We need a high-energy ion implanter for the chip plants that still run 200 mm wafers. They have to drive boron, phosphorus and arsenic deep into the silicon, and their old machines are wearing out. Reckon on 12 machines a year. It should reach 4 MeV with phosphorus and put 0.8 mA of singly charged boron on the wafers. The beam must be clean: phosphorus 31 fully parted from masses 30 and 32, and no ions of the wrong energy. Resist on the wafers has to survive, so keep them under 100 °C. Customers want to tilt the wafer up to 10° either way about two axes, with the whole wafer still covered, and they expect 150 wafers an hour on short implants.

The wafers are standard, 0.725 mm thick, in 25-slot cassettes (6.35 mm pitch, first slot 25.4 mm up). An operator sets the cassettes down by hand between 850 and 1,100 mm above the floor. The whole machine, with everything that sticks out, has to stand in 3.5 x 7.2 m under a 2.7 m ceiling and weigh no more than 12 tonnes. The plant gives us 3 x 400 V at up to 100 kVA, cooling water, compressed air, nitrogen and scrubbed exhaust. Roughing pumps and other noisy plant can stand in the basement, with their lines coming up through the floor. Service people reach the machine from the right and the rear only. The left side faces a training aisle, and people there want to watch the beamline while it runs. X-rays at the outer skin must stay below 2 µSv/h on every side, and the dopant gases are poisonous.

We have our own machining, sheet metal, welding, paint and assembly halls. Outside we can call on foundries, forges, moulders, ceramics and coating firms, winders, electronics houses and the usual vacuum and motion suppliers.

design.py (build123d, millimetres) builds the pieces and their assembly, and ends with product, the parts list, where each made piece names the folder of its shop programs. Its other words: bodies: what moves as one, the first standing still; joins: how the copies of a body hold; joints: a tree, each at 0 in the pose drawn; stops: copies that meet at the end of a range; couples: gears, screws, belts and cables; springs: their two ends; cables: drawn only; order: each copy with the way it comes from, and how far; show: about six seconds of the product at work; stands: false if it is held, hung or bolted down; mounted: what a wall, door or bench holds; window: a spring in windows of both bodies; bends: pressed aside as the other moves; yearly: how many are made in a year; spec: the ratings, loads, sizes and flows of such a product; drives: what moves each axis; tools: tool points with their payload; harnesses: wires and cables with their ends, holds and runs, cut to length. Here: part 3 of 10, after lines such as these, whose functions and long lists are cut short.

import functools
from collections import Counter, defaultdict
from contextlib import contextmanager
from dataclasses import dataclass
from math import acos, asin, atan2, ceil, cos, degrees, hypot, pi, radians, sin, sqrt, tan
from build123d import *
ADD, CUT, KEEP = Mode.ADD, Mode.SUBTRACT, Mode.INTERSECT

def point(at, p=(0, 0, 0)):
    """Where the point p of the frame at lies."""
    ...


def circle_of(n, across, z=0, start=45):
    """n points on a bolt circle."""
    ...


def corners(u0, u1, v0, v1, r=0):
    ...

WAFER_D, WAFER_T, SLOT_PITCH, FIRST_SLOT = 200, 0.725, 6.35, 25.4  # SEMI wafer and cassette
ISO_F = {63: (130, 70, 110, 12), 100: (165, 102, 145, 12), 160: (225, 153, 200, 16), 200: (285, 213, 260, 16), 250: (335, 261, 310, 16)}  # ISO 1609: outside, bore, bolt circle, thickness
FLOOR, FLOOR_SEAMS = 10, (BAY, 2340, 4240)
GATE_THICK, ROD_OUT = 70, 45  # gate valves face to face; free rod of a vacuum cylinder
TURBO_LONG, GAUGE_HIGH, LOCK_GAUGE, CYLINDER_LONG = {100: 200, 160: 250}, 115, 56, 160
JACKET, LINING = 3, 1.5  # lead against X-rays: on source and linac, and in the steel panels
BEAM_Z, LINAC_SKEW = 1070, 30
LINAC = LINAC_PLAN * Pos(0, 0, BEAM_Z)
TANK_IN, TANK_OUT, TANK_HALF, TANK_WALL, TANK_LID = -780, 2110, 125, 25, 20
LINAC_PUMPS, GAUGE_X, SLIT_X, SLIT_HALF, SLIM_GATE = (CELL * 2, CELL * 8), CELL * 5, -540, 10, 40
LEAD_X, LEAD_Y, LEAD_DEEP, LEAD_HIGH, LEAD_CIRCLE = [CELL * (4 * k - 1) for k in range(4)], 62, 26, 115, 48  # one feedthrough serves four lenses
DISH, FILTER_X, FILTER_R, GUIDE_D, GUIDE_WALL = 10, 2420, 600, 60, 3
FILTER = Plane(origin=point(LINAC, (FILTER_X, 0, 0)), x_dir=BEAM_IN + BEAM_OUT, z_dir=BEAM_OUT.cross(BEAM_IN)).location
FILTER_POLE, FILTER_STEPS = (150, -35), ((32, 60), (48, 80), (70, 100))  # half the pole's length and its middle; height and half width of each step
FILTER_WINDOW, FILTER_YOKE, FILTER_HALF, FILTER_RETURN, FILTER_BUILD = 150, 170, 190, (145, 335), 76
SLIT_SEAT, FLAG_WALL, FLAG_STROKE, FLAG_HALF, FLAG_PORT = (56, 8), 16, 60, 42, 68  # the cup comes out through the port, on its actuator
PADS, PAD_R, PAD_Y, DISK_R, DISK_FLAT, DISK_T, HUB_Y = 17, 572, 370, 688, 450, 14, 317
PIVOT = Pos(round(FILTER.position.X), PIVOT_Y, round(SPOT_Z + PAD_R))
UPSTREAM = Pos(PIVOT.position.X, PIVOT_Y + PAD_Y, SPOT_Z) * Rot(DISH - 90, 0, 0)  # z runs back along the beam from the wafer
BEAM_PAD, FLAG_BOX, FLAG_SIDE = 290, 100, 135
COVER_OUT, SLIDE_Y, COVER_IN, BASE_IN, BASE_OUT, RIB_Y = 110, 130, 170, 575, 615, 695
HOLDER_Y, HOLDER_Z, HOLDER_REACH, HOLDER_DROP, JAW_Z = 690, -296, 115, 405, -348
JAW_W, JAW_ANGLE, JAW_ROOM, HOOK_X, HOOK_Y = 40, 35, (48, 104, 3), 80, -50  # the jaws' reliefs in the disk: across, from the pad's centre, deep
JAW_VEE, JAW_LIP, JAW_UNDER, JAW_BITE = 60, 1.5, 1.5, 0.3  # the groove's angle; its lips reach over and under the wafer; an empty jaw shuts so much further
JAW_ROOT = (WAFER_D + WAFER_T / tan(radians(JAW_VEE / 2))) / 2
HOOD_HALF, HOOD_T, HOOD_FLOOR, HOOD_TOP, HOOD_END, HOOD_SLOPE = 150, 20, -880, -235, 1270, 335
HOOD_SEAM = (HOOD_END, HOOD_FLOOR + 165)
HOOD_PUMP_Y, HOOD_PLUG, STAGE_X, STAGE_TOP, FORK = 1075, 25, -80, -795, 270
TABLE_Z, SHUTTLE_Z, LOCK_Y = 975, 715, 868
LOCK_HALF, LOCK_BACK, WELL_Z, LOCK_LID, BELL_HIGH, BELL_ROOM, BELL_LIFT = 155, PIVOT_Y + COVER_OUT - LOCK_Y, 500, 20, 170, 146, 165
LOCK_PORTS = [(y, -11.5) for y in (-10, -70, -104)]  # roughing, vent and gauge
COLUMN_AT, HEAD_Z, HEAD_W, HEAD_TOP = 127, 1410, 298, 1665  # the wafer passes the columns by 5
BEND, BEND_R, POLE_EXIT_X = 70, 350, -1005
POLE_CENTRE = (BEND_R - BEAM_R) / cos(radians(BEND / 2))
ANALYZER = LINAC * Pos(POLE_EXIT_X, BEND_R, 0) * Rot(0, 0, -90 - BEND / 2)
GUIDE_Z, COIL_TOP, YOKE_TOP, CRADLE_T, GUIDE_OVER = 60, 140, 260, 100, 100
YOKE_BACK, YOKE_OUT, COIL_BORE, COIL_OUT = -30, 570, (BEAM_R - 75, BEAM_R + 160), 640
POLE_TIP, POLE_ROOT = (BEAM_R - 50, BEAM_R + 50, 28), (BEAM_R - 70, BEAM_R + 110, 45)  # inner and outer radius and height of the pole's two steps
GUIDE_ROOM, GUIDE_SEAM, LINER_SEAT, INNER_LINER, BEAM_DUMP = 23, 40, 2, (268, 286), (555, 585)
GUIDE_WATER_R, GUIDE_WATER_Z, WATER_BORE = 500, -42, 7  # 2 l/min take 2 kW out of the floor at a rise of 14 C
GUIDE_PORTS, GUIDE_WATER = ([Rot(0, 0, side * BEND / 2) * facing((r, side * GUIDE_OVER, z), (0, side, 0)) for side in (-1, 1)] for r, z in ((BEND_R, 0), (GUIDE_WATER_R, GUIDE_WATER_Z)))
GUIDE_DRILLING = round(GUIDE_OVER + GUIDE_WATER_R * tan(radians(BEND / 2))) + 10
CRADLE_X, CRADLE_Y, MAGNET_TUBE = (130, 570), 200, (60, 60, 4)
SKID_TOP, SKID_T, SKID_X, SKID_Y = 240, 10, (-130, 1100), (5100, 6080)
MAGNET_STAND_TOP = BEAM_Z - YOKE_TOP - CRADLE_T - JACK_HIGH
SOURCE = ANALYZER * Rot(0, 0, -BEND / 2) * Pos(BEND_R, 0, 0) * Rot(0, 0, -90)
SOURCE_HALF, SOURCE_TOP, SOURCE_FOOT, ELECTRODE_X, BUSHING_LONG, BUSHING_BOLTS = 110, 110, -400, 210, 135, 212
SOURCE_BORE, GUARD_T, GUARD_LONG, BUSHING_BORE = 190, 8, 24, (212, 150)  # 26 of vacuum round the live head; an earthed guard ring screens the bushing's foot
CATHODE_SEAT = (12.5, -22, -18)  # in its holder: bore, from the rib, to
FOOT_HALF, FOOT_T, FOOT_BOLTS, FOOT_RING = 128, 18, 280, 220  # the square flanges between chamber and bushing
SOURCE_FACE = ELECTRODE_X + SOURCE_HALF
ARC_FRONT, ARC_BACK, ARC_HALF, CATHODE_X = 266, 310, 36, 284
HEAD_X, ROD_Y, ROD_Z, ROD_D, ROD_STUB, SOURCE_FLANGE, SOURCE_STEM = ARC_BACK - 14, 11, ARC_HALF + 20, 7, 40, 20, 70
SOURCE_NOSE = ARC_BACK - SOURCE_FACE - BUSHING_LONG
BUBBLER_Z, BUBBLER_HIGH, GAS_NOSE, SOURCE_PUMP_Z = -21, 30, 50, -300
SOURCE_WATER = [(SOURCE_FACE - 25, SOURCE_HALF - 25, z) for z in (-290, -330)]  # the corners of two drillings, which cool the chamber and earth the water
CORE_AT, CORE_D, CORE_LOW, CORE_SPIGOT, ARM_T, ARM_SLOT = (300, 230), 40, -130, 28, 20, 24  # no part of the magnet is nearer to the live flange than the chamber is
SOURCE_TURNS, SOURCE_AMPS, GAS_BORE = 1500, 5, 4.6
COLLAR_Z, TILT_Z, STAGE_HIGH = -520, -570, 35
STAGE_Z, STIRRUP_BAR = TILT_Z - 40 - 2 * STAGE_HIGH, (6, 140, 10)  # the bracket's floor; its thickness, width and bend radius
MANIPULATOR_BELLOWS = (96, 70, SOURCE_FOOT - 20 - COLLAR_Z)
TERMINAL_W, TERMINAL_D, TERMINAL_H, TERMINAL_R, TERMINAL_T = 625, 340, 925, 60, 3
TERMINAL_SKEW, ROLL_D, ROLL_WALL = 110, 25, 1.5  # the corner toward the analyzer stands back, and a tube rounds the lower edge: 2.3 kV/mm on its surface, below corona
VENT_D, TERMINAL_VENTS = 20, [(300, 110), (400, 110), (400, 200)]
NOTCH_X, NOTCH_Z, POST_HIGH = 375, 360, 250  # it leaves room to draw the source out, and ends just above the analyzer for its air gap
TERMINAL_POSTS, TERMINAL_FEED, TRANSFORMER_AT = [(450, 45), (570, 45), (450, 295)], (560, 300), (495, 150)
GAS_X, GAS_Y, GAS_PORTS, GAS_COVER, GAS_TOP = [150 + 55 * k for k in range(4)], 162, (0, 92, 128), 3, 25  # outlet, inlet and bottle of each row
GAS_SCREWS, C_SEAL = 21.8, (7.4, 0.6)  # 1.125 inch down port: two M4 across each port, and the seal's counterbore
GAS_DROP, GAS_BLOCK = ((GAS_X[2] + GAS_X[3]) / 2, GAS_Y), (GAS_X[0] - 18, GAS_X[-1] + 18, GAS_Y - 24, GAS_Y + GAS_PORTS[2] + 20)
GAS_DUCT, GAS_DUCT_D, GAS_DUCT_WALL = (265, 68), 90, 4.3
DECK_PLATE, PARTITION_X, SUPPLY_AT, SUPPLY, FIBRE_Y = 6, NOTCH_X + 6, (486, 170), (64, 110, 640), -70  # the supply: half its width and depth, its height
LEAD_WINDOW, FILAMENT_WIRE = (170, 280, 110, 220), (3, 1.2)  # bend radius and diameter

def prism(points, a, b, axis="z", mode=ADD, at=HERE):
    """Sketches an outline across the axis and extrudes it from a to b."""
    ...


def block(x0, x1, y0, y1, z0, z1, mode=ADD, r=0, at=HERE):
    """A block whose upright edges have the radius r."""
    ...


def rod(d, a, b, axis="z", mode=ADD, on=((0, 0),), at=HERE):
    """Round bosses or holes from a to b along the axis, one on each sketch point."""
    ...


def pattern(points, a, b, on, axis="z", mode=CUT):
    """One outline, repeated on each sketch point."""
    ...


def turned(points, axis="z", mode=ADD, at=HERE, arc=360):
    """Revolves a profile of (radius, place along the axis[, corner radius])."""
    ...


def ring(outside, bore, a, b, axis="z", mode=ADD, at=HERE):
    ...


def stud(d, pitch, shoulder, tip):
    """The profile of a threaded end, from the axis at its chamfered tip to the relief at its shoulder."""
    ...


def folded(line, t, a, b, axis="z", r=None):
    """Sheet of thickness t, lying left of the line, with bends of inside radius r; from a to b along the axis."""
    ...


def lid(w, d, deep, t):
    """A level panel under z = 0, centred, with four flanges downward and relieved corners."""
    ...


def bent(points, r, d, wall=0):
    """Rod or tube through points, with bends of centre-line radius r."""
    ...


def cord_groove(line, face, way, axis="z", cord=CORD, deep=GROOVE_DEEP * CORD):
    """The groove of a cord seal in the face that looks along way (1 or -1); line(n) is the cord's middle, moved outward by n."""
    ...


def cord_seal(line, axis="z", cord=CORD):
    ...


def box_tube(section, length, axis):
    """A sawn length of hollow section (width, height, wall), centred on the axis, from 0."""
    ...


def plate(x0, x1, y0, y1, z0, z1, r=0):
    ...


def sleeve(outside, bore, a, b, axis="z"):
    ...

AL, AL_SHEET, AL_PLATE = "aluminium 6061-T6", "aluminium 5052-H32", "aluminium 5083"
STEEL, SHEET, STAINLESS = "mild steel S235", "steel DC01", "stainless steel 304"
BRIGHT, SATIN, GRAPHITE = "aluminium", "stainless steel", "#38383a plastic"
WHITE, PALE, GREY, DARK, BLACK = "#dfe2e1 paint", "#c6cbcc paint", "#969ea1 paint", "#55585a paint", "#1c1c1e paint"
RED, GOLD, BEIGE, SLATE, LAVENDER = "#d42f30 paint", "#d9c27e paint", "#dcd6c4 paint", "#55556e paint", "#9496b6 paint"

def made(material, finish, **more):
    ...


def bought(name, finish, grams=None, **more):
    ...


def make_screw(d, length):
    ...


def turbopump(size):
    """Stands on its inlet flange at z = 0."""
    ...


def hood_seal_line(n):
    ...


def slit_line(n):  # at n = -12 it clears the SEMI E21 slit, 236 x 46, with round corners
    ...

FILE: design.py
# ---- Hood with shuttle, pedestal and wafer holder

def hood_line():
    y = BASE_OUT + HOOD_T
    return [(y, HOOD_FLOOR), (HOOD_END, HOOD_FLOOR), (HOOD_END, HOOD_TOP - HOOD_SLOPE), (HOOD_END - HOOD_SLOPE, HOOD_TOP), (y, HOOD_TOP)]


@made(AL_PLATE, "#e4e8e9 paint")
def make_hood_wrap():
    with BuildPart() as p:
        folded([HOOD_SEAM, *hood_line()[2:]], HOOD_T, -HOOD_HALF, HOOD_HALF, "x", 30)
    return p.part


@made(AL_PLATE, "#e4e8e9 paint")
def make_hood_floor():
    with BuildPart() as p:
        folded([*hood_line()[:2], HOOD_SEAM], HOOD_T, -HOOD_HALF, HOOD_HALF, "x", 30)
        rod(ISO_F[200][1], HOOD_FLOOR, HOOD_FLOOR + HOOD_T, mode=CUT, on=[(0, HOOD_PUMP_Y)])
    return p.part


def hood_side():
    with BuildPart() as p:
        prism([(*c, 50 if 0 < k < 4 else 0) for k, c in enumerate(hood_line())], 0, HOOD_T, "x")
    return p.part


@made(AL_PLATE, "#d2d6d7 paint")
def make_hood_outer_side():
    return hood_side()


@made(AL_PLATE, "#d2d6d7 paint")
def make_hood_drive_side():
    return hood_side()


@made(AL_PLATE, BRIGHT)
def make_hood_flange():
    with BuildPart() as p:
        prism(corners(-HOOD_HALF - 46, HOOD_HALF + 46, HOOD_FLOOR - 26, HOOD_TOP + 26, 20), BASE_OUT, BASE_OUT + HOOD_T, "y")
        prism(corners(-HOOD_HALF, HOOD_HALF, HOOD_FLOOR + HOOD_T, HOOD_TOP - HOOD_T, 12), BASE_OUT, BASE_OUT + HOOD_T, "y", CUT)
        cord_groove(hood_seal_line, BASE_OUT, -1, "y")
    return p.part


SHUTTLE_STAGE, HOLDER_DRIVE, JAW_SLIDE = "vacuum linear stage 70 x 50, stroke 880, with 48 V stepper", "geared servo 100 W with brake and magnetic-fluid feedthrough", "vacuum solenoid slide 24 V, stroke 4, guided rod, sprung shut with 5 N"
PARK_Y = HOLDER_Y + HOLDER_REACH


@bought(SHUTTLE_STAGE, BRIGHT, 6500)
def make_shuttle_stage():
    with BuildPart() as p:
        block(-35, 35, COVER_IN + 1, PARK_Y + FORK + 110, HOOD_FLOOR + HOOD_T, STAGE_TOP - 15)
        block(-10.05, 10.05, COVER_IN + 2, PARK_Y + FORK + 26, STAGE_TOP - 35.05, STAGE_TOP, CUT)
    return p.part


@bought(SHUTTLE_STAGE, SATIN, 400)
def make_shuttle_carriage():
    with BuildPart() as p:
        block(-35, 35, PARK_Y + FORK - 25, PARK_Y + FORK + 25, STAGE_TOP - 14.95, STAGE_TOP)
        block(-10, 10, PARK_Y + FORK - 25, PARK_Y + FORK + 25, STAGE_TOP - 35, STAGE_TOP)
    return p.part


@made(AL, BRIGHT)
def make_shuttle_fork():  # its top is the wafer's underside
    foot = STAGE_TOP + PIVOT.position.Z - SHUTTLE_Z
    with BuildPart() as p:
        prism([(-42, -60, 6), (-25, -60, 6), (-25, 26, 24), (25, 26, 24), (25, -60, 6), (42, -60, 6),
               (42, FORK + 25), (STAGE_X - 35, FORK + 25), (STAGE_X - 35, FORK - 25), (-42, FORK - 25, 10)], foot, 0)
        block(-FORK, FORK, -FORK, 112, foot, -2, CUT)
        block(-FORK, FORK, 112, FORK - 25, foot, -8, CUT)
    return p.part


@made("PEEK", "#c9b99a plastic")
def make_wafer_pedestal():
    with BuildPart() as p:
        turned([(0, 0), (10, 0), (10, 26), (22, 33), (22, 38), (0, 38)])
    return p.part


@bought("8-pin vacuum feedthrough 5 A with seal, M36", "nickel", 260)
def make_hood_feedthrough():
    with BuildPart() as p:
        turned([(0, -LEAD_DEEP), (16, -LEAD_DEEP), (16, -18), (18, -18), (18, HOOD_PLUG), (0, HOOD_PLUG)])
        prism([c[:2] for c in circle_of(6, 53)], 0, 12)
    return p.part


@bought(HOLDER_DRIVE, BLACK, 3200)
def make_holder_drive():
    with BuildPart() as p:
        block(-50, 50, -50, 50, 0, 10, r=10)
        rod(62, 10, 160)
        rod(20.1, 0, 60, mode=CUT)
    return p.part


@bought(HOLDER_DRIVE, SATIN, 600)
def make_holder_shaft():
    with BuildPart() as p:
        rod(20, -HOOD_HALF - HOOD_T - 14, 59.9)
        block(-10, 10, -10, -8, -200, -HOOD_HALF, CUT)
    return p.part


@made(AL, BRIGHT)
def make_holder_arm():  # its heel carries the hook's slide
    heel = HOLDER_REACH + HOOK_Y - 16
    with BuildPart() as p:
        prism([(-22, 22, 18), (22, 22, 18), (22, -20, 40), (HOLDER_REACH + 16, JAW_Z + 20, 20), (HOLDER_REACH + 16, JAW_Z - 16, 12),
               (heel, JAW_Z - 16, 12), (heel, JAW_Z + 16, 12), (HOLDER_REACH - 24, JAW_Z + 16, 10), (-22, -20, 20)], -14, 14, "x")
        rod(20, -14, 14, "x", CUT)
    return p.part


@bought(JAW_SLIDE, SATIN, 70)
def make_jaw_slide():
    with BuildPart() as p:
        turned([(0, -10), (4, -10), (4, 0), (11, 0), (11, 55), (4.05, 55), (4.05, 15), (0, 15)])
    return p.part


@bought(JAW_SLIDE, SATIN, 20)
def make_jaw_slide_rod():
    with BuildPart() as p:
        turned([(0, 20), (4, 20), (4, 76), (3, 76), (3, 86), (0, 86)])
    return p.part


def jaw_blank():
    with BuildPart() as p:
        block(90, 108, -JAW_W / 2, JAW_W / 2, -JAW_UNDER, HOLDER_DROP + JAW_Z + 10)
        rod(WAFER_D - 2 * JAW_LIP, -JAW_UNDER, 30, mode=CUT, on=[(-JAW_BITE, 0)])
    return p.part


@made("PEEK", "#c9b99a plastic")
def make_holder_jaw():  # its vee follows the wafer's edge: to slide out, the wafer would have to force each jaw back by 2
    mouth = 2 * JAW_LIP * tan(radians(JAW_VEE / 2))
    with BuildPart() as p:
        add(jaw_blank())
        turned([(JAW_ROOT, 0), (JAW_ROOT - 2 * JAW_LIP, mouth), (JAW_ROOT - 2 * JAW_LIP, -mouth)], mode=CUT, at=Pos(-JAW_BITE, 0, WAFER_T / 2) * Rot(0, 0, 180))
    return p.part


@made("PEEK", "#c9b99a plastic")
def make_clip_hook():  # reaches over the wafer and bends the pad's finger back while the wafer is laid in or taken out
    top = HOLDER_DROP + JAW_Z + 10
    with BuildPart() as p:
        prism([(HOOK_X - 8, 2), (HOOK_X, 2), (HOOK_X, 16, 7), (106, 36, 4), (106, top), (90, top), (90, 44, 7), (HOOK_X - 8, 30, 4)], -6, 6, "y")
    return p.part


# ---- Load lock

@made(AL, BRIGHT)
def make_lock_well():
    with BuildPart() as p:
        block(-LOCK_HALF, LOCK_HALF, -LOCK_HALF, LOCK_BACK, WELL_Z - SHUTTLE_Z, TABLE_Z - LOCK_LID - SHUTTLE_Z)
        block(-LOCK_HALF - 20, LOCK_HALF + 20, LOCK_BACK - 16, LOCK_BACK, -110, 220)
        rod(270, WELL_Z + 20 - SHUTTLE_Z, TABLE_Z, mode=CUT)
        prism(slit_line(-12), 0, LOCK_BACK, "y", CUT)
        cord_groove(slit_line, LOCK_BACK, 1, "y")
    return p.part


@made(AL, BRIGHT)
def make_lock_lid():  # the platen seals on its underside, the bell on its top
    with BuildPart() as p:
        block(-LOCK_HALF, LOCK_HALF, -LOCK_HALF, LOCK_BACK - 1, -LOCK_LID, 0)
        rod(240, -LOCK_LID, 0, mode=CUT)
        rod(8, 0, LOCK_HALF, "x", CUT, LOCK_PORTS)
    return p.part


@bought("solenoid vacuum angle valve DN8, 24 V 8 W, normally closed, sealed M12 stub, sintered filter", BLACK, 380)
def make_lock_valve():
    with BuildPart() as p:
        turned([(0, -7), (6, -7), (6, 0), (9, 0), (9, 12), (0, 12)])
        block(-16, 16, -70, 10, 12, 44, r=4)
        rod(8, -7, 20, mode=CUT)
    return p.part


@bought("Pirani and piezo load-lock gauge with atmosphere switch, 1500 to 1e-4 mbar, 24 V, sealed M12 stub", "#3d6ea5 paint", 170)
def make_lock_gauge():
    with BuildPart() as p:
        turned([(0, -7), (6, -7), (6, 0), (9, 0), (9, 12), (15, 12), (15, LOCK_GAUGE), (0, LOCK_GAUGE)])
        rod(8, -7, 20, mode=CUT)
    return p.part


ELEVATOR, BELL_CYLINDER = "electric cylinder 1 kW, 12 kN, stroke 400, with brake and vacuum rod seal", "air cylinder 40 x 165 with rod lock"


@bought(ELEVATOR, BRIGHT, 17000)
def make_elevator_cylinder():  # holds the platen shut against 5 kN of air and 3.4 kN of its O-ring
    with BuildPart() as p:
        rod(150, 0, 12)
        block(-46, 46, -46, 46, 12, 460, r=10)
        block(-46, 46, -132, 46, 420, 460, r=10)
        block(-40, 40, -130, -50, 230, 420, r=6)
        rod(25.1, 0, 440, mode=CUT)
    return p.part


@bought(ELEVATOR, SATIN, 1900)
def make_elevator_rod():
    top = WELL_Z - TABLE_Z + LOCK_LID + 24
    with BuildPart() as p:
        turned([(0, top - 16), (8, top - 16), (8, top), (12.5, top), (12.5, 45), (0, 45)])
    return p.part


@made(AL, BRIGHT)
def make_elevator_platen():
    with BuildPart() as p:
        turned([(0, -24), (40, -24), (131, -14), (131, 0), (0, 0)])
    return p.part


@made("PEEK", "#e2e0ea plastic")
def make_wafer_comb():  # one side of a 17-slot cassette that is open front and back
    first = LOCK_LID + FIRST_SLOT
    with BuildPart() as p:
        prism([(62, 0), (112, 0), (112, 160), (92, 160), (92, 10), (62, 10)], -30, 30, "y")
        pattern(corners(90, WAFER_D / 2 + 1.2, -WAFER_T / 2, 3.6), -30, 30, [(0, first + SLOT_PITCH * k) for k in range(PADS)], "y")
    return p.part


@made(AL, BRIGHT)
def make_lock_bell():
    with BuildPart() as p:
        turned([(122, 0), (146, 0), (146, 16), (130, 22), (130, BELL_HIGH, 10), (24, BELL_HIGH), (24, BELL_HIGH + 14), (0, BELL_HIGH + 14), (0, BELL_ROOM), (122, BELL_ROOM, 6)])
    return p.part


@made(AL, "#f0f1f6 paint")
def make_lock_column():
    with BuildPart() as p:
        turned([*stud(12, 1.75, -LOCK_LID, -LOCK_LID - 20), (6, -LOCK_LID), (6, 0), (22, 0), (22, HEAD_Z - TABLE_Z), (0, HEAD_Z - TABLE_Z)])
    return p.part


@made(AL, SLATE)
def make_lock_head():
    with BuildPart() as p:
        block(-HEAD_W / 2, HEAD_W / 2, -HEAD_W / 2, HEAD_W / 2, 0, 12, r=4)
        rod(20, 0, 12, mode=CUT)
    return p.part


@bought(BELL_CYLINDER, BRIGHT, 1900)
def make_bell_cylinder():
    with BuildPart() as p:
        block(-27, 27, -27, 27, 0, 330, r=6)
        rod(16.1, 0, 260, mode=CUT)
    return p.part


@bought(BELL_CYLINDER, SATIN, 600)
def make_bell_rod():
    end = TABLE_Z + BELL_HIGH + 14 - HEAD_Z - 12
    with BuildPart() as p:
        turned([(0, end - 18), (6, end - 18), (6, end), (8, end), (8, 90), (0, 90)])
    return p.part


@made(AL_SHEET, SLATE)
def make_head_cover():  # one of two halves, whose weld is ground flush
    half, deep, relief = HEAD_W / 2 + 2, HEAD_TOP - HEAD_Z + 6, 4.5
    with BuildPart() as p:
        folded([(0, -half), (half, -half), (half, half), (0, half)], 2, -deep, -relief)
        folded([(half, -deep), (half, 0), (0, 0)], 2, relief - half, half - relief, "y")
        rod(90, -2, 0, mode=CUT)
    return p.part


@made(AL_SHEET, SLATE)
def make_head_cap():
    with BuildPart() as p:
        lid(180, 180, 160, 2)
    return p.part


# ---- Energy filter: flag box, guide and magnet

@made(AL, BRIGHT)
def make_flag_flange():  # ISO-F100, with ears for the two bolts beside the gate's way
    outside, bore, _, thick = ISO_F[100]
    r = outside / 2
    with BuildPart() as p:
        prism([(-r, -r, r - 1), (r, -r, 8), (FLAG_SIDE, -FLAG_HALF), (FLAG_SIDE, FLAG_HALF), (r, r, 8), (-r, r, r - 1)], 0, thick)
        rod(bore, 0, 4.5, mode=CUT)
        rod(SLIT_SEAT[0] + 2, 0, thick, mode=CUT)
    return p.part

@made(AL, BRIGHT)
def make_flag_box():
    with BuildPart() as p:
        block(-48, FLAG_SIDE, -FLAG_HALF, FLAG_HALF, 0, FLAG_BOX)
        block(-38, FLAG_SIDE - FLAG_WALL, -34, 34, 0, FLAG_BOX - FLAG_WALL, CUT, 10.5)
        rod(SLIT_SEAT[0], 0, FLAG_BOX - FLAG_WALL + SLIT_SEAT[1], mode=CUT)
        rod(GUIDE_D - 2 * GUIDE_WALL - 6, 0, FLAG_BOX, mode=CUT)
    return p.part


@made("graphite", GRAPHITE)
def make_energy_slit():
    with BuildPart() as p:
        rod(SLIT_SEAT[0] + 0.08, -SLIT_SEAT[1], 0)
        block(-6, 6, -20, 20, -SLIT_SEAT[1], 0, CUT, 4.5)
    return p.part


@made("graphite", GRAPHITE)
def make_flag_cup():  # stops and measures the beam
    with BuildPart() as p:
        block(-18, 18, -28, 28, 0, 60)
        prism(corners(-23, 23, 17, 45, 6.5), -18, 10, "x", CUT)
    return p.part


FLAG_ACTUATOR = "Faraday cup actuator 2 kW: bellows-sealed air cylinder with face seal, insulated water-cooled stem M12, suppression magnets, BNC socket and reed switches"


@bought(FLAG_ACTUATOR, BRIGHT, 1500)
def make_flag_actuator():
    with BuildPart() as p:
        block(-FLAG_HALF, FLAG_HALF, -FLAG_HALF, FLAG_HALF, 0, 10, r=6)
        block(-25, 25, -25, 25, 10, CYLINDER_LONG, r=6)
        rod(20.1, 0, 150, mode=CUT)
    return p.part


@bought(FLAG_ACTUATOR, "copper", 400)
def make_flag_stem():
    with BuildPart() as p:
        rod(20, -ROD_OUT, 145)
        rod(12, -ROD_OUT - 10, -ROD_OUT)
    return p.part


GUIDE_LINE = [(*point(FILTER.inverse() * at)[:2], 0) for at in (LINAC * Pos(TANK_OUT + ISO_F[63][3], 0, 0), FILTER, UPSTREAM * Pos(0, 0, BEAM_PAD + GATE_THICK + ISO_F[100][3] + FLAG_BOX))]


@made("aluminium 6063-T6", BRIGHT)
def make_energy_guide():
    with BuildPart() as p:
        bent(GUIDE_LINE, FILTER_R, GUIDE_D, GUIDE_WALL)
    return p.part


@made(AL, BRIGHT)
def make_beam_flange():  # ISO-F63
    outside, bore, _, thick = ISO_F[63]
    with BuildPart() as p:
        turned([(bore / 2, 0), (outside / 2, 0), (outside / 2, thick), (GUIDE_D / 2 - GUIDE_WALL, thick), (GUIDE_D / 2 - GUIDE_WALL, 4.5), (bore / 2, 4.5)])
    return p.part


def filter_pole_line(half=FILTER_STEPS[-1][1], n=0):
    long, middle = FILTER_POLE
    return corners(-long - n, long + n, middle - half - n, middle + half + n, 20 + n)


@made(STEEL, GREY)
def make_filter_yoke():  # the pole widens toward its root, to carry the fringe flux; annealed low-carbon iron
    near, far = FILTER_RETURN
    with BuildPart() as p:
        prism([(-FILTER_HALF, -near, -40), (FILTER_HALF, -near, -40), (FILTER_HALF, far), (-FILTER_HALF, far)], FILTER_WINDOW, FILTER_WINDOW + FILTER_YOKE)
        for z, half in FILTER_STEPS:
            prism(filter_pole_line(half), z, FILTER_WINDOW)
    return p.part


@made(STEEL, GREY)
def make_filter_return():
    return plate(-FILTER_HALF, FILTER_HALF, *FILTER_RETURN, -FILTER_WINDOW, FILTER_WINDOW)


@made("copper winding", GOLD)
def make_filter_coil():  # water-cooled strip
    with BuildPart() as p:
        prism(filter_pole_line(n=FILTER_BUILD), GUIDE_D / 2 + 8, FILTER_WINDOW)
        prism(filter_pole_line(n=2), 0, FILTER_WINDOW, mode=CUT)
    return p.part


FILTER_SEAT = FILTER * Pos(0, 95, -FILTER_WINDOW - FILTER_YOKE - 20)
FILTER_PLAN = Pos(round(FILTER_SEAT.position.X), round(FILTER_SEAT.position.Y), FLOOR)
FILTER_TUBE, FILTER_MITRE = (150, 150, 6), (FILTER_PLAN * Pos(0, 0, 20)).inverse() * FILTER_SEAT


@made(STEEL, DARK)
def make_filter_sole():
    return plate(-330, 190, -260, 120, 0, 20, 20)


@made(STEEL, DARK)
def make_filter_post():  # mitred to the magnet's slant
    with BuildPart() as p:
        add(box_tube(FILTER_TUBE, BEAM_Z - 150, "z"))
        block(-300, 300, -300, 300, 0, 400, CUT, at=FILTER_MITRE)
    return p.part


@made(STEEL, DARK)
def make_filter_seat():
    return plate(-165, 165, -140, 140, 0, 20, 12)


# ---- Analyzing magnet

def sector(r0, r1, over, corner):
    """A band between two radii that follows the bend and runs straight on by over."""
    half = radians(BEND / 2)
    end = lambda r, side: (r * cos(half) - over * sin(half), side * (r * sin(half) + over * cos(half)), corner)
    return [end(r1, -1), (r1 / cos(half), 0, r1), end(r1, 1), end(r0, 1), (r0 / cos(half), 0, r0), end(r0, -1)]


def pole_line(r0, r1, over, corner):
    """Such a band about the centre of the beam's arc."""
    return [(x + POLE_CENTRE, y, r) for x, y, r in sector(r0, r1, over, corner)]


@made(STEEL, PALE)
def make_source_skid():
    (x0, x1), high = SKID_X, SKID_TOP - FLOOR
    with BuildPart() as p:
        folded([(x1 + 70, SKID_T), (x1, SKID_T), (x1, high), (x0, high), (x0, SKID_T), (x0 - 70, SKID_T)], SKID_T, 0, SKID_Y[1] - SKID_Y[0], "y", 15)
    return p.part


@made(STEEL, DARK)
def make_magnet_sill():
    return box_tube(MAGNET_TUBE, CRADLE_X[1] - CRADLE_X[0], "x")


@made(STEEL, DARK)
def make_magnet_tie():
    return box_tube(MAGNET_TUBE, 2 * (CRADLE_Y - MAGNET_TUBE[0]), "y")


@made(STEEL, DARK)
def make_magnet_leg():
    return box_tube(MAGNET_TUBE, MAGNET_STAND_TOP - 20 - SKID_TOP - MAGNET_TUBE[1], "z")


@made(STEEL, DARK)
def make_magnet_stand_top():
    return plate(CRADLE_X[0] - 12, CRADLE_X[1] + 12, -CRADLE_Y - 12, CRADLE_Y + 12, -20, 0, 15)


@made(STEEL, DARK)
def make_magnet_cradle():
    with BuildPart() as p:
        block(*CRADLE_X, -CRADLE_Y, CRADLE_Y, -CRADLE_T, 0, r=20)
        block(CRADLE_X[0] + 80, CRADLE_X[1] - 80, 85 - CRADLE_Y, CRADLE_Y - 85, -CRADLE_T, 0, CUT, 30)
    return p.part


@made(STEEL, "#c4c3bc paint")
def make_analyzer_yoke():  # in one piece with its pole; annealed low-carbon iron
    with BuildPart() as p:
        prism([*sector(BEND_R, YOKE_OUT, 20, 12)[:3], (170, 215, 40), (YOKE_BACK, 165, 12), (YOKE_BACK, -165, 12), (170, -215, 40)], COIL_TOP, YOKE_TOP)
        for inner, outer, z in (POLE_TIP, POLE_ROOT):
            prism(pole_line(inner, outer, 0, 0), z, COIL_TOP)
    return p.part


@made(STEEL, "#c4c3bc paint")
def make_analyzer_return():
    with BuildPart() as p:
        prism([(YOKE_BACK, -165, 12), (80, -190), (168, -55), (168, 55), (80, 190), (YOKE_BACK, 165, 12)], -COIL_TOP, COIL_TOP)
    return p.part


@made("copper winding", GOLD)
def make_analyzer_coil():  # water-cooled strip in epoxy
    with BuildPart() as p:
        prism(sector(180, COIL_OUT, GUIDE_OVER - 8, 60), GUIDE_Z + 2, COIL_TOP)
        prism(pole_line(*COIL_BORE, 30, 8), GUIDE_Z, COIL_TOP, mode=CUT)
    return p.part


def liner_line(band, n=0):
    return sector(band[0] - n, band[1] + n, 40 + n, 7 + n)


def liner(band):
    """It stands in a groove of the guide's cooled floor, and the lid presses it down."""
    with BuildPart() as p:
        prism(liner_line(band), -GUIDE_ROOM - LINER_SEAT, GUIDE_ROOM)
    return p.part


@made("graphite", GRAPHITE)
def make_inner_liner():  # stops the ions that are too light
    return liner(INNER_LINER)


@made("graphite", GRAPHITE)
def make_beam_dump():  # stops those that are too heavy
    return liner(BEAM_DUMP)


GUIDE_OUTLINE = sector(235, COIL_OUT - 10, GUIDE_OVER, 10)
POLE_RECESSES = [(pole_line(inner - 5, outer + 5, 12, 10.5), z) for inner, outer, z in (POLE_ROOT, POLE_TIP)]


def guide_room_line(n=0):
    return sector(265 - n, COIL_OUT - 45 + n, GUIDE_OVER - 20 + n, 20 + n)


def guide_seal_line(n):
    return guide_room_line(8 + n)


@made(AL, "#d3daec paint")
def make_analyzer_guide():  # the vacuum housing between the poles; two water drillings meet under the beam dump
    with BuildPart() as p:
        prism(GUIDE_OUTLINE, -GUIDE_Z, GUIDE_SEAM)
        prism(guide_room_line(), -GUIDE_ROOM, GUIDE_SEAM, mode=CUT)
        cord_groove(guide_seal_line, GUIDE_SEAM, 1)
        for line, z in POLE_RECESSES:
            prism(line, -GUIDE_Z, -z, mode=CUT)
        for band in (INNER_LINER, BEAM_DUMP):
            prism(liner_line(band, 0.2), -GUIDE_ROOM - LINER_SEAT, 0, mode=CUT)
        for port, drilling in zip(GUIDE_PORTS, GUIDE_WATER):
            rod(2 * GUIDE_ROOM - 2, -21, 0, mode=CUT, at=port)
            rod(WATER_BORE, -GUIDE_DRILLING, 0, mode=CUT, at=drilling)
    return p.part


@made(AL, "#d3daec paint")
def make_guide_lid():  # comes off for new liners, once the upper yoke is lifted
    with BuildPart() as p:
        prism(GUIDE_OUTLINE, GUIDE_SEAM, GUIDE_Z)
        prism(guide_room_line(-0.5), GUIDE_ROOM, GUIDE_SEAM)
        for line, z in POLE_RECESSES:
            prism(line, z, GUIDE_Z, mode=CUT)
    return p.part


@bought("O-ring cord 5 FKM, spliced, 2050 long", "black rubber", 75, material="rubber FKM")
def make_guide_seal():
    return cord_seal(guide_seal_line)


@made(AL, BRIGHT)
def make_entry_tube():
    return sleeve(GUIDE_D, GUIDE_D - 2 * GUIDE_WALL, ISO_F[63][3], TANK_IN - SLIM_GATE - POLE_EXIT_X - GUIDE_OVER)


# ---- Ion source

def foot_line():
    return corners(-FOOT_HALF, FOOT_HALF, -FOOT_HALF, FOOT_HALF, 40)


def source_face_line():
    side = [(SOURCE_HALF, SOURCE_FOOT, 0), (SOURCE_HALF, 8 - FOOT_HALF, 21), (FOOT_HALF, 26 - FOOT_HALF, 20), (FOOT_HALF, FOOT_HALF, 40)]
    return side + [(-y, z, r) for y, z, r in side[::-1]]


def guard_line():
    inner, outer, tip = SOURCE_BORE / 2, SOURCE_BORE / 2 + GUARD_T, SOURCE_FACE + GUARD_LONG
    return [(inner, SOURCE_FACE, 0), (outer, SOURCE_FACE, 0), (outer, tip, GUARD_T / 2), (inner, tip, GUARD_T / 2)]


@bought("lead sheet 3, cut, folded and painted, for the source", "#d3daec paint", 10000, material="lead")
def make_source_shield():  # on the chamber ahead of the arc slit and on the guide's outer wall; iron and copper stop the other rays
    half, low, hood_end = SOURCE_HALF + JACKET, CORE_LOW - 30, CORE_AT[0] - CORE_D - 2
    with BuildPart() as p:
        prism(sector(BEND_R + SOURCE_HALF, COIL_OUT - 10 + JACKET, GUIDE_OVER + JACKET, 0), -GUIDE_Z, GUIDE_Z, at=SOURCE.inverse() * ANALYZER)
        prism(sector(BEND_R, COIL_OUT - 10, GUIDE_OVER, 0), -GUIDE_Z, GUIDE_Z, mode=CUT, at=SOURCE.inverse() * ANALYZER)
        block(GUIDE_OVER, hood_end, -half, half, low, SOURCE_TOP + JACKET)
        block(hood_end, SOURCE_FACE - ARM_SLOT - 2, -half, half, CORE_LOW + 2, SOURCE_TOP - 1)
        block(GUIDE_OVER, SOURCE_FACE, -SOURCE_HALF, SOURCE_HALF, low, SOURCE_TOP, CUT)
        for port in GUIDE_WATER:
            rod(20, -1, JACKET + 1, mode=CUT, at=SOURCE.inverse() * ANALYZER * port)
    return p.part


@made(AL, BRIGHT)
def make_source_chamber():
    with BuildPart() as p:
        block(GUIDE_OVER, SOURCE_FACE, -SOURCE_HALF, SOURCE_HALF, SOURCE_FOOT, SOURCE_TOP)
        prism(source_face_line(), SOURCE_FACE - FOOT_T, SOURCE_FACE, "x")
        block(SOURCE_FACE - ARM_SLOT, SOURCE_FACE, -SOURCE_HALF, SOURCE_HALF, CORE_LOW - ARM_T - 0.5, CORE_LOW, CUT)
        rod(SOURCE_BORE, GUIDE_OVER + 20, SOURCE_FACE, "x", CUT)
        turned(guard_line(), "x")
        rod(GUIDE_D - 2 * GUIDE_WALL, GUIDE_OVER, ELECTRODE_X, "x", CUT)
        rod(160, SOURCE_FOOT, 0, mode=CUT, on=[(ELECTRODE_X, 0)])
        rod(ISO_F[100][1], -SOURCE_HALF, 0, "y", CUT, [(ELECTRODE_X, SOURCE_PUMP_Z)])
        for x, y, z in SOURCE_WATER:
            rod(WATER_BORE, x - 5, SOURCE_FACE, "x", CUT, [(y, z)])
            rod(WATER_BORE - 1, y - 5, SOURCE_HALF, "y", CUT, [(x, z)])
    return p.part


@bought("turbomolecular pump 300 l/s for corrosive gas with drive unit and two valve outputs, ISO-F100, 48 V 300 W", BRIGHT, 9000)
def make_source_turbopump():
    return turbopump(100)


@made("copper winding", GOLD)
def make_source_coil():
    return sleeve(90, CORE_D + 0.2, 0, 170)


@made(STEEL, GREY)
def make_source_core():
    with BuildPart() as p:
        turned([(0, CORE_LOW - ARM_T), (CORE_SPIGOT / 2 + 0.02, CORE_LOW - ARM_T, -1), (CORE_SPIGOT / 2 + 0.02, CORE_LOW), (CORE_D / 2, CORE_LOW), (CORE_D / 2, SOURCE_TOP), (0, SOURCE_TOP)])
    return p.part


@made(STEEL, GREY)
def make_upper_source_pole():  # the two poles lead the field along the arc
    r, tip = CORE_D / 2, -CORE_AT[1] - 15
    with BuildPart() as p:
        prism([(0, tip, 12), (0, -80, 12), (r, -40, 12), (r, 25, 12), (-r, 25, 12), (-r, -30, 12), (-CORE_D, -70, 12), (-CORE_D, tip, 12)], 0, ARM_T)
    return p.part


@made(STEEL, GREY)
def make_lower_source_pole():  # lies flush in the chamber's face
    r, tip = CORE_D / 2, -CORE_AT[1] - 15
    with BuildPart() as p:
        prism([(r, tip, 8), (r, 25, 12), (-r, 25, 12), (-r, -80, 12), (r - ARM_SLOT, -110, 12), (r - ARM_SLOT, tip, 8)], 0, ARM_T)
        rod(CORE_SPIGOT, 0, ARM_T, mode=CUT)
    return p.part


@bought("coaxial high-voltage vacuum feedthrough 10 kV with seal and cable well, M16", "nickel", 140)
def make_suppression_feedthrough():
    with BuildPart() as p:
        turned([(0, -38), (4, -38), (4, -14), (8, -14), (8, 0), (10, 0), (10, 80), (0, 80)])
        prism([c[:2] for c in circle_of(6, 27.7)], 0, 8)
    return p.part


@made(STAINLESS, SATIN)
def make_manipulator_flange():
    with BuildPart() as p:
        block(-SOURCE_HALF, SOURCE_HALF, -SOURCE_HALF, SOURCE_HALF, -20, 0, r=8)
        rod(70, -20, 0, mode=CUT)
    return p.part


@made("stainless steel 316L", SATIN)
def make_manipulator_bellows():  # edge-welded
    outer, inner, long = MANIPULATOR_BELLOWS
    return sleeve(outer, inner, 0, long)


@made(STAINLESS, SATIN)
def make_electrode_arm():
    with BuildPart() as p:
        turned([(0, TILT_Z - 20), (14, TILT_Z - 20), (14, COLLAR_Z - 8), (49, COLLAR_Z - 8), (49, COLLAR_Z), (12, COLLAR_Z), (12, -48), *stud(10, 1.5, -48, -34)[::-1]])
        rod(14, -14, 14, "y", CUT, [(0, TILT_Z)])
    return p.part


@made(STAINLESS, SATIN)
def make_manipulator_bracket():
    t, wide, radius = STIRRUP_BAR
    out, low = SOURCE_HALF + t, STAGE_Z - t
    with BuildPart() as p:
        folded([(-out, SOURCE_FOOT), (-out, low), (out, low), (out, SOURCE_FOOT)], t, -wide / 2, wide / 2, "x", radius)
    return p.part


def slide_case(long, wide, high):
    """A linear module along x, standing on z = 0; its slider runs in a slot 20 wide."""
    with BuildPart() as p:
        block(-long / 2, long / 2, -wide / 2, wide / 2, 0, high - 10)
        block(22 - long / 2, long / 2 - 22, -10.05, 10.05, high - 20.05, high, CUT)
    return p.part


def slider(long, wide, high):
    with BuildPart() as p:
        block(-long / 2, long / 2, -wide / 2, wide / 2, high - 9.95, high)
        block(-20, 20, -10, 10, high - 20, high)
    return p.part


ELECTRODE_STAGE, TILT_DRIVE = "cross-roller stage 24 V with stepper and lead screw, stroke 20", "worm-gear stepper actuator 24 V, 20 N m"


@bought(ELECTRODE_STAGE, BRIGHT, 900)
def make_electrode_stage():
    return slide_case(110, 80, STAGE_HIGH)


@bought(ELECTRODE_STAGE, SATIN, 450)
def make_electrode_stage_slider():
    return slider(80, 110, STAGE_HIGH)


@bought(TILT_DRIVE, BRIGHT, 900)
def make_tilt_drive():
    with BuildPart() as p:
        block(-40, 40, 18, 55, -40, -30)
        block(-24, 24, 18, 85, -30, 30)
        rod(14.1, 18, 60, "y", CUT)
    return p.part


@bought(TILT_DRIVE, SATIN, 120)
def make_tilt_shaft():
    with BuildPart() as p:
        rod(14, -12, 59.9, "y")
        block(6, 7, -12, 10, -7, 7, CUT)
    return p.part


def electrode(thick):
    with BuildPart() as p:
        prism(corners(-45, 45, -48, 48, 25), -thick / 2, thick / 2, "x")
        prism(corners(-4, 4, -22, 22, 3.5), -thick / 2, thick / 2, "x", CUT)
    return p.part


@made("graphite", GRAPHITE)
def make_ground_electrode():
    return electrode(18)


@made("graphite", GRAPHITE)
def make_suppression_electrode():
    return electrode(8)


@bought("alumina standoff 12 x 10, M4 stud and socket", "white plastic", 6)
def make_electrode_insulator():
    with BuildPart() as p:
        turned([(0, -8), (2, -8), (2, 0), (6, 0), (6, 10), (0, 10)])
    return p.part


def bushing_casting():
    (wide, narrow), neck = (d / 2 for d in BUSHING_BORE), BUSHING_LONG - 24
    wall = lambda z, out=0, corner=0: (wide + 12 + out + (narrow - wide) * (z - GUARD_LONG) / (BUSHING_LONG - GUARD_LONG), z, corner)
    sheds = [c for z in range(25, neck - 18, 22) for c in (wall(z), wall(z + 6, 9, 2), wall(z + 12, 9, 2), wall(z + 18))]
    with BuildPart() as p:
        prism(foot_line(), 0, FOOT_T)
        turned([(0, FOOT_T), wall(FOOT_T), *sheds, wall(neck), (118, neck), (118, BUSHING_LONG), (0, BUSHING_LONG)])
        turned([(0, 0), (wide, 0), (wide, GUARD_LONG, 20), (narrow, BUSHING_LONG), (0, BUSHING_LONG)], mode=CUT)
    return p.part


@made("cast epoxy", "#c9c2b0 plastic")
def make_source_bushing():  # holds off 90 kV; the live flange and its screws lie hidden behind the thick rear flange
    return bushing_casting()


@made(STAINLESS, SATIN)
def make_source_body():  # stem and seat of the arc chamber, with the gas passage on its axis and a well for the water
    r, tip = SOURCE_STEM / 2 - 0.05, SOURCE_FLANGE + GAS_NOSE
    with BuildPart() as p:
        turned([(GAS_BORE / 2, SOURCE_NOSE), (69, SOURCE_NOSE, 5), (69, SOURCE_NOSE + 14, 4), (r, SOURCE_NOSE + 14, 6), (r, SOURCE_FLANGE), (GAS_BORE / 2, SOURCE_FLANGE)])
        turned([(GAS_BORE / 2, SOURCE_FLANGE), (6.1, SOURCE_FLANGE), (6.1, tip - 15.7), (14.29 / 2, tip - 15.7), (14.29 / 2, tip - 5.8), (6.1, tip - 4.8), (6.1, tip - 0.4), (GAS_BORE / 2, tip - 0.4)])  # face seal 1/4 male
        with Locations((0, 0, tip - 0.8)):
            Torus(7.85 / 2, 0.8)
        rod(10, SOURCE_NOSE + 16, SOURCE_FLANGE, mode=CUT, on=[(-BUBBLER_Z, 0)])
    return p.part


@made(STAINLESS, SATIN)
def make_source_flange():
    with BuildPart() as p:
        turned([(SOURCE_STEM / 2, 0), (118, 0), (118, SOURCE_FLANGE, 8), (SOURCE_STEM / 2, SOURCE_FLANGE)])
    return p.part


@bought("power feedthrough 200 A with alumina bush, seal and molybdenum rod, M16", "white plastic", 140)
def make_source_feedthrough():
    tip, r = SOURCE_NOSE - SOURCE_FLANGE + HEAD_X - ARC_BACK, ROD_D / 2
    with BuildPart() as p:
        turned([(0, tip), (r, tip), (r, -45), (6, -45), (6, -14), (8, -14), (8, 0), (10, 0), (10, 8), (7, 8), (7, ROD_STUB), (0, ROD_STUB)])
    return p.part


@bought("cascade water junction M12 with dip tube and two push-in ports 8", SATIN, 110)
def make_source_bubbler():
    with BuildPart() as p:
        ring(6, 5, SOURCE_NOSE + 22 - SOURCE_FLANGE, -10)
        turned([(0, -10), (6, -10), (6, 0), (12, 0), (12, BUBBLER_HIGH), (0, BUBBLER_HIGH)])
        rod(6, 10, BUBBLER_HIGH, mode=CUT, on=[(0, -6), (0, 6)])
    return p.part


@bought("molybdenum socket cap screw M4x8", SATIN, 2.3, material="molybdenum", threads=[{"male": True, "d": 4, "pitch": 0.7, "from": [0, 0, 0], "to": [0, 0, -8]}])
def make_arc_screw():  # keeps its strength at 1000 C and grows as the tungsten does
    return make_screw(4, 8)


@bought("molybdenum socket cap screw M4x30", SATIN, 4.8, material="molybdenum", threads=[{"male": True, "d": 4, "pitch": 0.7, "from": [0, 0, 0], "to": [0, 0, -30]}])
def make_cathode_screw():
    return make_screw(4, 30)


@made("tungsten", "tungsten")
def make_arc_chamber():
    with BuildPart() as p:
        block(ARC_FRONT, ARC_BACK, -24, 24, -ARC_HALF, ARC_HALF)
        prism(corners(-16, 16, 6 - ARC_HALF, ARC_HALF - 6, 3), ARC_FRONT, ARC_BACK - 8, "x", CUT)
        rod(GAS_BORE, ARC_FRONT, ARC_BACK, "x", CUT)
        rod(18, 0, ARC_HALF, mode=CUT, on=[(CATHODE_X, 0)])
    return p.part


@made("graphite", GRAPHITE)
def make_arc_liner():  # shields floor and sides
    with BuildPart() as p:
        block(ARC_FRONT + 0.05, ARC_BACK - 8, -15.95, 15.95, 8.5 - ARC_HALF, ARC_HALF - 8.5)
        block(ARC_FRONT - 5, ARC_BACK - 10, -13.5, 13.5, -ARC_HALF, ARC_HALF, CUT)
        rod(GAS_BORE, ARC_FRONT, ARC_BACK, "x", CUT)
    return p.part


@made("tungsten", "tungsten")
def make_arc_slit():
    with BuildPart() as p:
        block(ARC_FRONT - 3, ARC_FRONT, -24, 24, -ARC_HALF, ARC_HALF)
        prism(corners(-1.5, 1.5, -20, 20, 1.2), ARC_FRONT - 3, ARC_FRONT, "x", CUT)
    return p.part


@made("ceramic BN", "white plastic")
def make_cathode_insulator():
    return plate(HEAD_X, ARC_BACK, -27, 27, ARC_HALF + 3, ARC_HALF + 27)


@made("graphite", GRAPHITE)
def make_cathode_plate():
    return plate(CATHODE_X - 12, HEAD_X, -18, 18, ARC_HALF + 4, ARC_HALF + 12)


def holder_tube(d, rib, top):
    with BuildPart() as p:
        turned([(5.5, -24), (7.25, -24), (7.25, -8), (8, -8), (8, 0), (6.4, 0), (6.4, top + 1), (d / 2, top), (d / 2, rib), (5.5, rib)])
    return p.part


@made("molybdenum", SATIN)
def make_cathode_holder():  # thin below its thread, to keep the cathode's heat in; the cathode's collar stands on its rib
    return holder_tube(*CATHODE_SEAT)


@made("tungsten", "tungsten")
def make_cathode():
    d, rib, top = CATHODE_SEAT
    with BuildPart() as p:
        turned([(0, -28), (5.4, -28), (5.4, rib), (d / 2 + 0.015, rib), (d / 2 + 0.015, top + 1), (0, top + 1)])
    return p.part


FILAMENT_LEG = [(HEAD_X - 4, ROD_Y, ROD_Z), (CATHODE_X, ROD_Y, ROD_Z), (CATHODE_X, 4, ROD_Z - 4), (CATHODE_X, 4, ARC_HALF - 3)]
FILAMENT_LINE = [(x, side * y, z) for side in (1, -1) for x, y, z in FILAMENT_LEG[::side]]


@made("tungsten", "tungsten")
def make_filament():
    with BuildPart() as p:
        bent(FILAMENT_LINE, *FILAMENT_WIRE)
    return p.part


@bought("sprung molybdenum filament clip, M4 stud", SATIN, 2)
def make_filament_clip():
    with BuildPart() as p:
        turned([(0, -5), (2, -5), (2, 0), (3, 0), (3, 7), (0.59, 7), (0.59, 1), (0, 1)])
    return p.part


@made("ceramic BN", "white plastic")
def make_repeller_insulator():
    with BuildPart() as p:
        turned([(2.6, -6), *stud(12, 1, 0, -6)[1:], (9, 0), (9, ROD_Z - ARC_HALF - 6), (2.6, ROD_Z - ARC_HALF - 6)])
    return p.part


@made("tungsten", "tungsten")
def make_repeller():
    with BuildPart() as p:
        turned([(0, -30), (2, -30), (2.5, -29.5), (2.5, 0), (4, 0), (4, 3), (11, 3), (11, 7), (0, 7)])
    return p.part


@made("graphite", GRAPHITE)
def make_repeller_clamp():
    return plate(CATHODE_X - 12, HEAD_X, -8, ROD_Y + 7, -ROD_Z - 6, 6 - ROD_Z)


@made("molybdenum", SATIN)
def make_cathode_strap():  # holds cathode and repeller at one voltage
    low, high = -ROD_Z, ARC_HALF + 8
    with BuildPart() as p:
        prism([(5, low - 5, 3), (38, low - 5, 12), (38, high + 4, 12), (7, high + 4, 3), (7, high - 4, 3), (30, high - 4, 4), (30, low + 5, 4), (5, low + 5, 3)], CATHODE_X - 13, CATHODE_X - 12, "x")
    return p.part


# ---- Terminal and gas box

def terminal_line(n=0, rounded=True):
    slope, r = TERMINAL_SKEW / TERMINAL_D, (TERMINAL_R - n) * rounded
    left = lambda y: (TERMINAL_SKEW - slope * y + n * hypot(1, slope), y, r)
    return [left(n), (TERMINAL_W - n, n, r), (TERMINAL_W - n, TERMINAL_D - n, r), left(TERMINAL_D - n)]


ROLL_BEND = TERMINAL_R - TERMINAL_T / 2


@made(AL_SHEET, RED)
def make_terminal_shell():
    with BuildPart() as p:
        prism(terminal_line(), 0, TERMINAL_H - TERMINAL_R)
        prism(terminal_line(TERMINAL_T), 0, TERMINAL_H, mode=CUT)
        prism([(-10, -10), (-10, NOTCH_Z), (NOTCH_X, NOTCH_Z, ROLL_BEND + ROLL_D / 2), (NOTCH_X, 0, ROLL_BEND - ROLL_D / 2), (NOTCH_X + 100, 0), (NOTCH_X + 100, -10)], 0, TERMINAL_D, "y", CUT)
        block(TERMINAL_W - 10, TERMINAL_W, TERMINAL_D / 2 - 0.1, TERMINAL_D / 2 + 0.1, 0, TERMINAL_H, CUT)  # root gap of the seam
        for x0, x1, sill in ((108, NOTCH_X - 20, NOTCH_Z + 45), (SUPPLY_AT[0] - SUPPLY[0] - 3, SUPPLY_AT[0] + SUPPLY[0] + 3, 60)):  # to the bottles and to the supply
            prism(corners(x0, x1, sill, TERMINAL_H - 100, 20), TERMINAL_D - 5, TERMINAL_D, "y", CUT)
    return p.part


def roll_line():
    """Under the shell's edge, from its seam once round."""
    (x0, front, _), (x1, _, _), (_, back, _), (x2, _, _) = terminal_line(TERMINAL_T / 2)
    low, high, step, seam = -ROLL_D / 2, NOTCH_Z - ROLL_D / 2, NOTCH_X - ROLL_D / 2, TERMINAL_D / 2
    return [(x1, seam + 0.5, low), (x1, back, low), (step, back, low), (step, back, high), (x2, back, high),
            (x0, front, high), (step, front, high), (step, front, low), (x1, front, low), (x1, seam - 0.5, low)]


@made("aluminium 3003-O", RED)
def make_corona_roll():
    with BuildPart() as p:
        bent(roll_line(), ROLL_BEND, ROLL_D, ROLL_WALL)
    return p.part


def terminal_dome(n):
    with BuildPart() as p:
        prism(terminal_line(n, False), -20, TERMINAL_R - n)
        fillet(p.edges().filter_by_position(Axis.Z, -10, TERMINAL_R), TERMINAL_R - n)
    return p.part


@made(AL_SHEET, RED)
def make_terminal_top():  # the exhaust draws air in through its holes
    outside, inside = terminal_dome(0), terminal_dome(TERMINAL_T)
    with BuildPart() as p:
        add(outside)
        add(inside, mode=CUT)
        split(bisect_by=Plane.XY)
        rod(VENT_D, 0, TERMINAL_R, mode=CUT, on=TERMINAL_VENTS)
    return p.part


@made(AL_SHEET, RED)
def make_terminal_deck():
    with BuildPart() as p:
        folded([(0, NOTCH_Z), (NOTCH_X, NOTCH_Z), (NOTCH_X, 0), (TERMINAL_W, 0)], DECK_PLATE, 0, TERMINAL_D, "y", ROLL_BEND - ROLL_D / 2 - DECK_PLATE)
        prism(terminal_line(TERMINAL_T), 0, TERMINAL_H, mode=KEEP)
        prism(corners(*LEAD_WINDOW, 20), NOTCH_X, PARTITION_X, "x", CUT)
        rod(30, NOTCH_Z, NOTCH_Z + DECK_PLATE, mode=CUT, on=[GAS_DROP])
        rod(GAS_DUCT_D + 0.4, NOTCH_Z, NOTCH_Z + DECK_PLATE, mode=CUT, on=[GAS_DUCT])
        rod(30, 0, DECK_PLATE, mode=CUT, on=[TERMINAL_FEED])
        rod(50, 0, DECK_PLATE, mode=CUT, on=[(SUPPLY_AT[0], SUPPLY_AT[1] + FIBRE_Y)])
    return p.part


@made(AL_SHEET, BRIGHT)
def make_gas_box_wall():  # parts the bottles from the supply; air passes its cable hole only toward the exhaust
    near, far, top, r = TERMINAL_T, TERMINAL_D - TERMINAL_T, TERMINAL_H - TERMINAL_T - 0.2, TERMINAL_R - TERMINAL_T
    with BuildPart() as p:
        prism([(near, NOTCH_Z - 70), (far, NOTCH_Z - 70), (far, top, r), (near, top, r)], PARTITION_X, PARTITION_X + TERMINAL_T, "x")
        rod(30, PARTITION_X, PARTITION_X + TERMINAL_T, "x", CUT, [(GAS_Y + GAS_PORTS[1] / 2, SUPPLY[2] + 130)])
    return p.part


@made(AL_SHEET, RED)
def make_terminal_hatch():  # its slots sweep the bottles' valves with air
    left, right, top = 86, TERMINAL_W - TERMINAL_R, TERMINAL_H - 80
    with BuildPart() as p:
        prism([(left, NOTCH_Z + 25, 30), (NOTCH_X + 5, NOTCH_Z + 25, 10), (NOTCH_X + 5, 40, 30), (right, 40, 30), (right, top, 30), (left, top, 30)], TERMINAL_D, TERMINAL_D + 2, "y")
        pattern(corners(GAS_X[0], GAS_X[-1], -3, 3, 2.9), TERMINAL_D, TERMINAL_D + 2, [(0, NOTCH_Z + 60 + 15 * k) for k in range(4)], "y")
    return p.part


GAS_INLET = SOURCE * Pos(SOURCE_FACE + BUSHING_LONG + SOURCE_FLANGE, 0, 0)


@made("stainless steel 316L", SATIN)
def make_gas_manifold():  # channels lead from each bottle to its down-port seat, and from the four seats to the gas hose
    outlet, inlet, bottle = GAS_PORTS
    with BuildPart() as p:
        block(*GAS_BLOCK, GAS_COVER, GAS_TOP)
        block(GAS_X[0] - 4, GAS_X[-1] + 4, GAS_Y - 3.5, GAS_Y + 3.5, GAS_COVER, GAS_COVER + 3, CUT, 3.2)
        pattern(corners(-3.5, 3.5, inlet - 4, bottle + 4, 3.2), GAS_COVER, GAS_COVER + 3, [(x, GAS_Y) for x in GAS_X])
        rod(GAS_BORE, GAS_COVER, GAS_TOP, mode=CUT, on=[(x, GAS_Y + y) for x in GAS_X for y in GAS_PORTS])
        rod(C_SEAL[0], GAS_TOP - C_SEAL[1], GAS_TOP, mode=CUT, on=[(x, GAS_Y + y) for x in GAS_X for y in (outlet, inlet)])
    return p.part

@made("stainless steel 316L", SATIN)
def make_manifold_cover():  # vacuum-brazed over the channels
    with BuildPart() as p:
        block(*GAS_BLOCK, 0, GAS_COVER)
        rod(GAS_BORE, 0, GAS_COVER, mode=CUT, on=[GAS_DROP])
    return p.part


@bought("mass flow controller 10 sccm with shut-off valve, 1.125 inch down port, with its two C-seals", SATIN, 900)
def make_flow_controller():
    with BuildPart() as p:
        block(-52.5, 52.5, -14.3, 14.3, 0, 25)
        block(-39, 39, -14.3, 14.3, 25, 130, r=3)
        for port in (Pos(side * GAS_PORTS[1] / 2, 0, 0) for side in (-1, 1)):
            rod(C_SEAL[0] - 0.2, -C_SEAL[1], 0, at=port)
            rod(GAS_BORE, -C_SEAL[1], 15, mode=CUT, at=port)
    return p.part
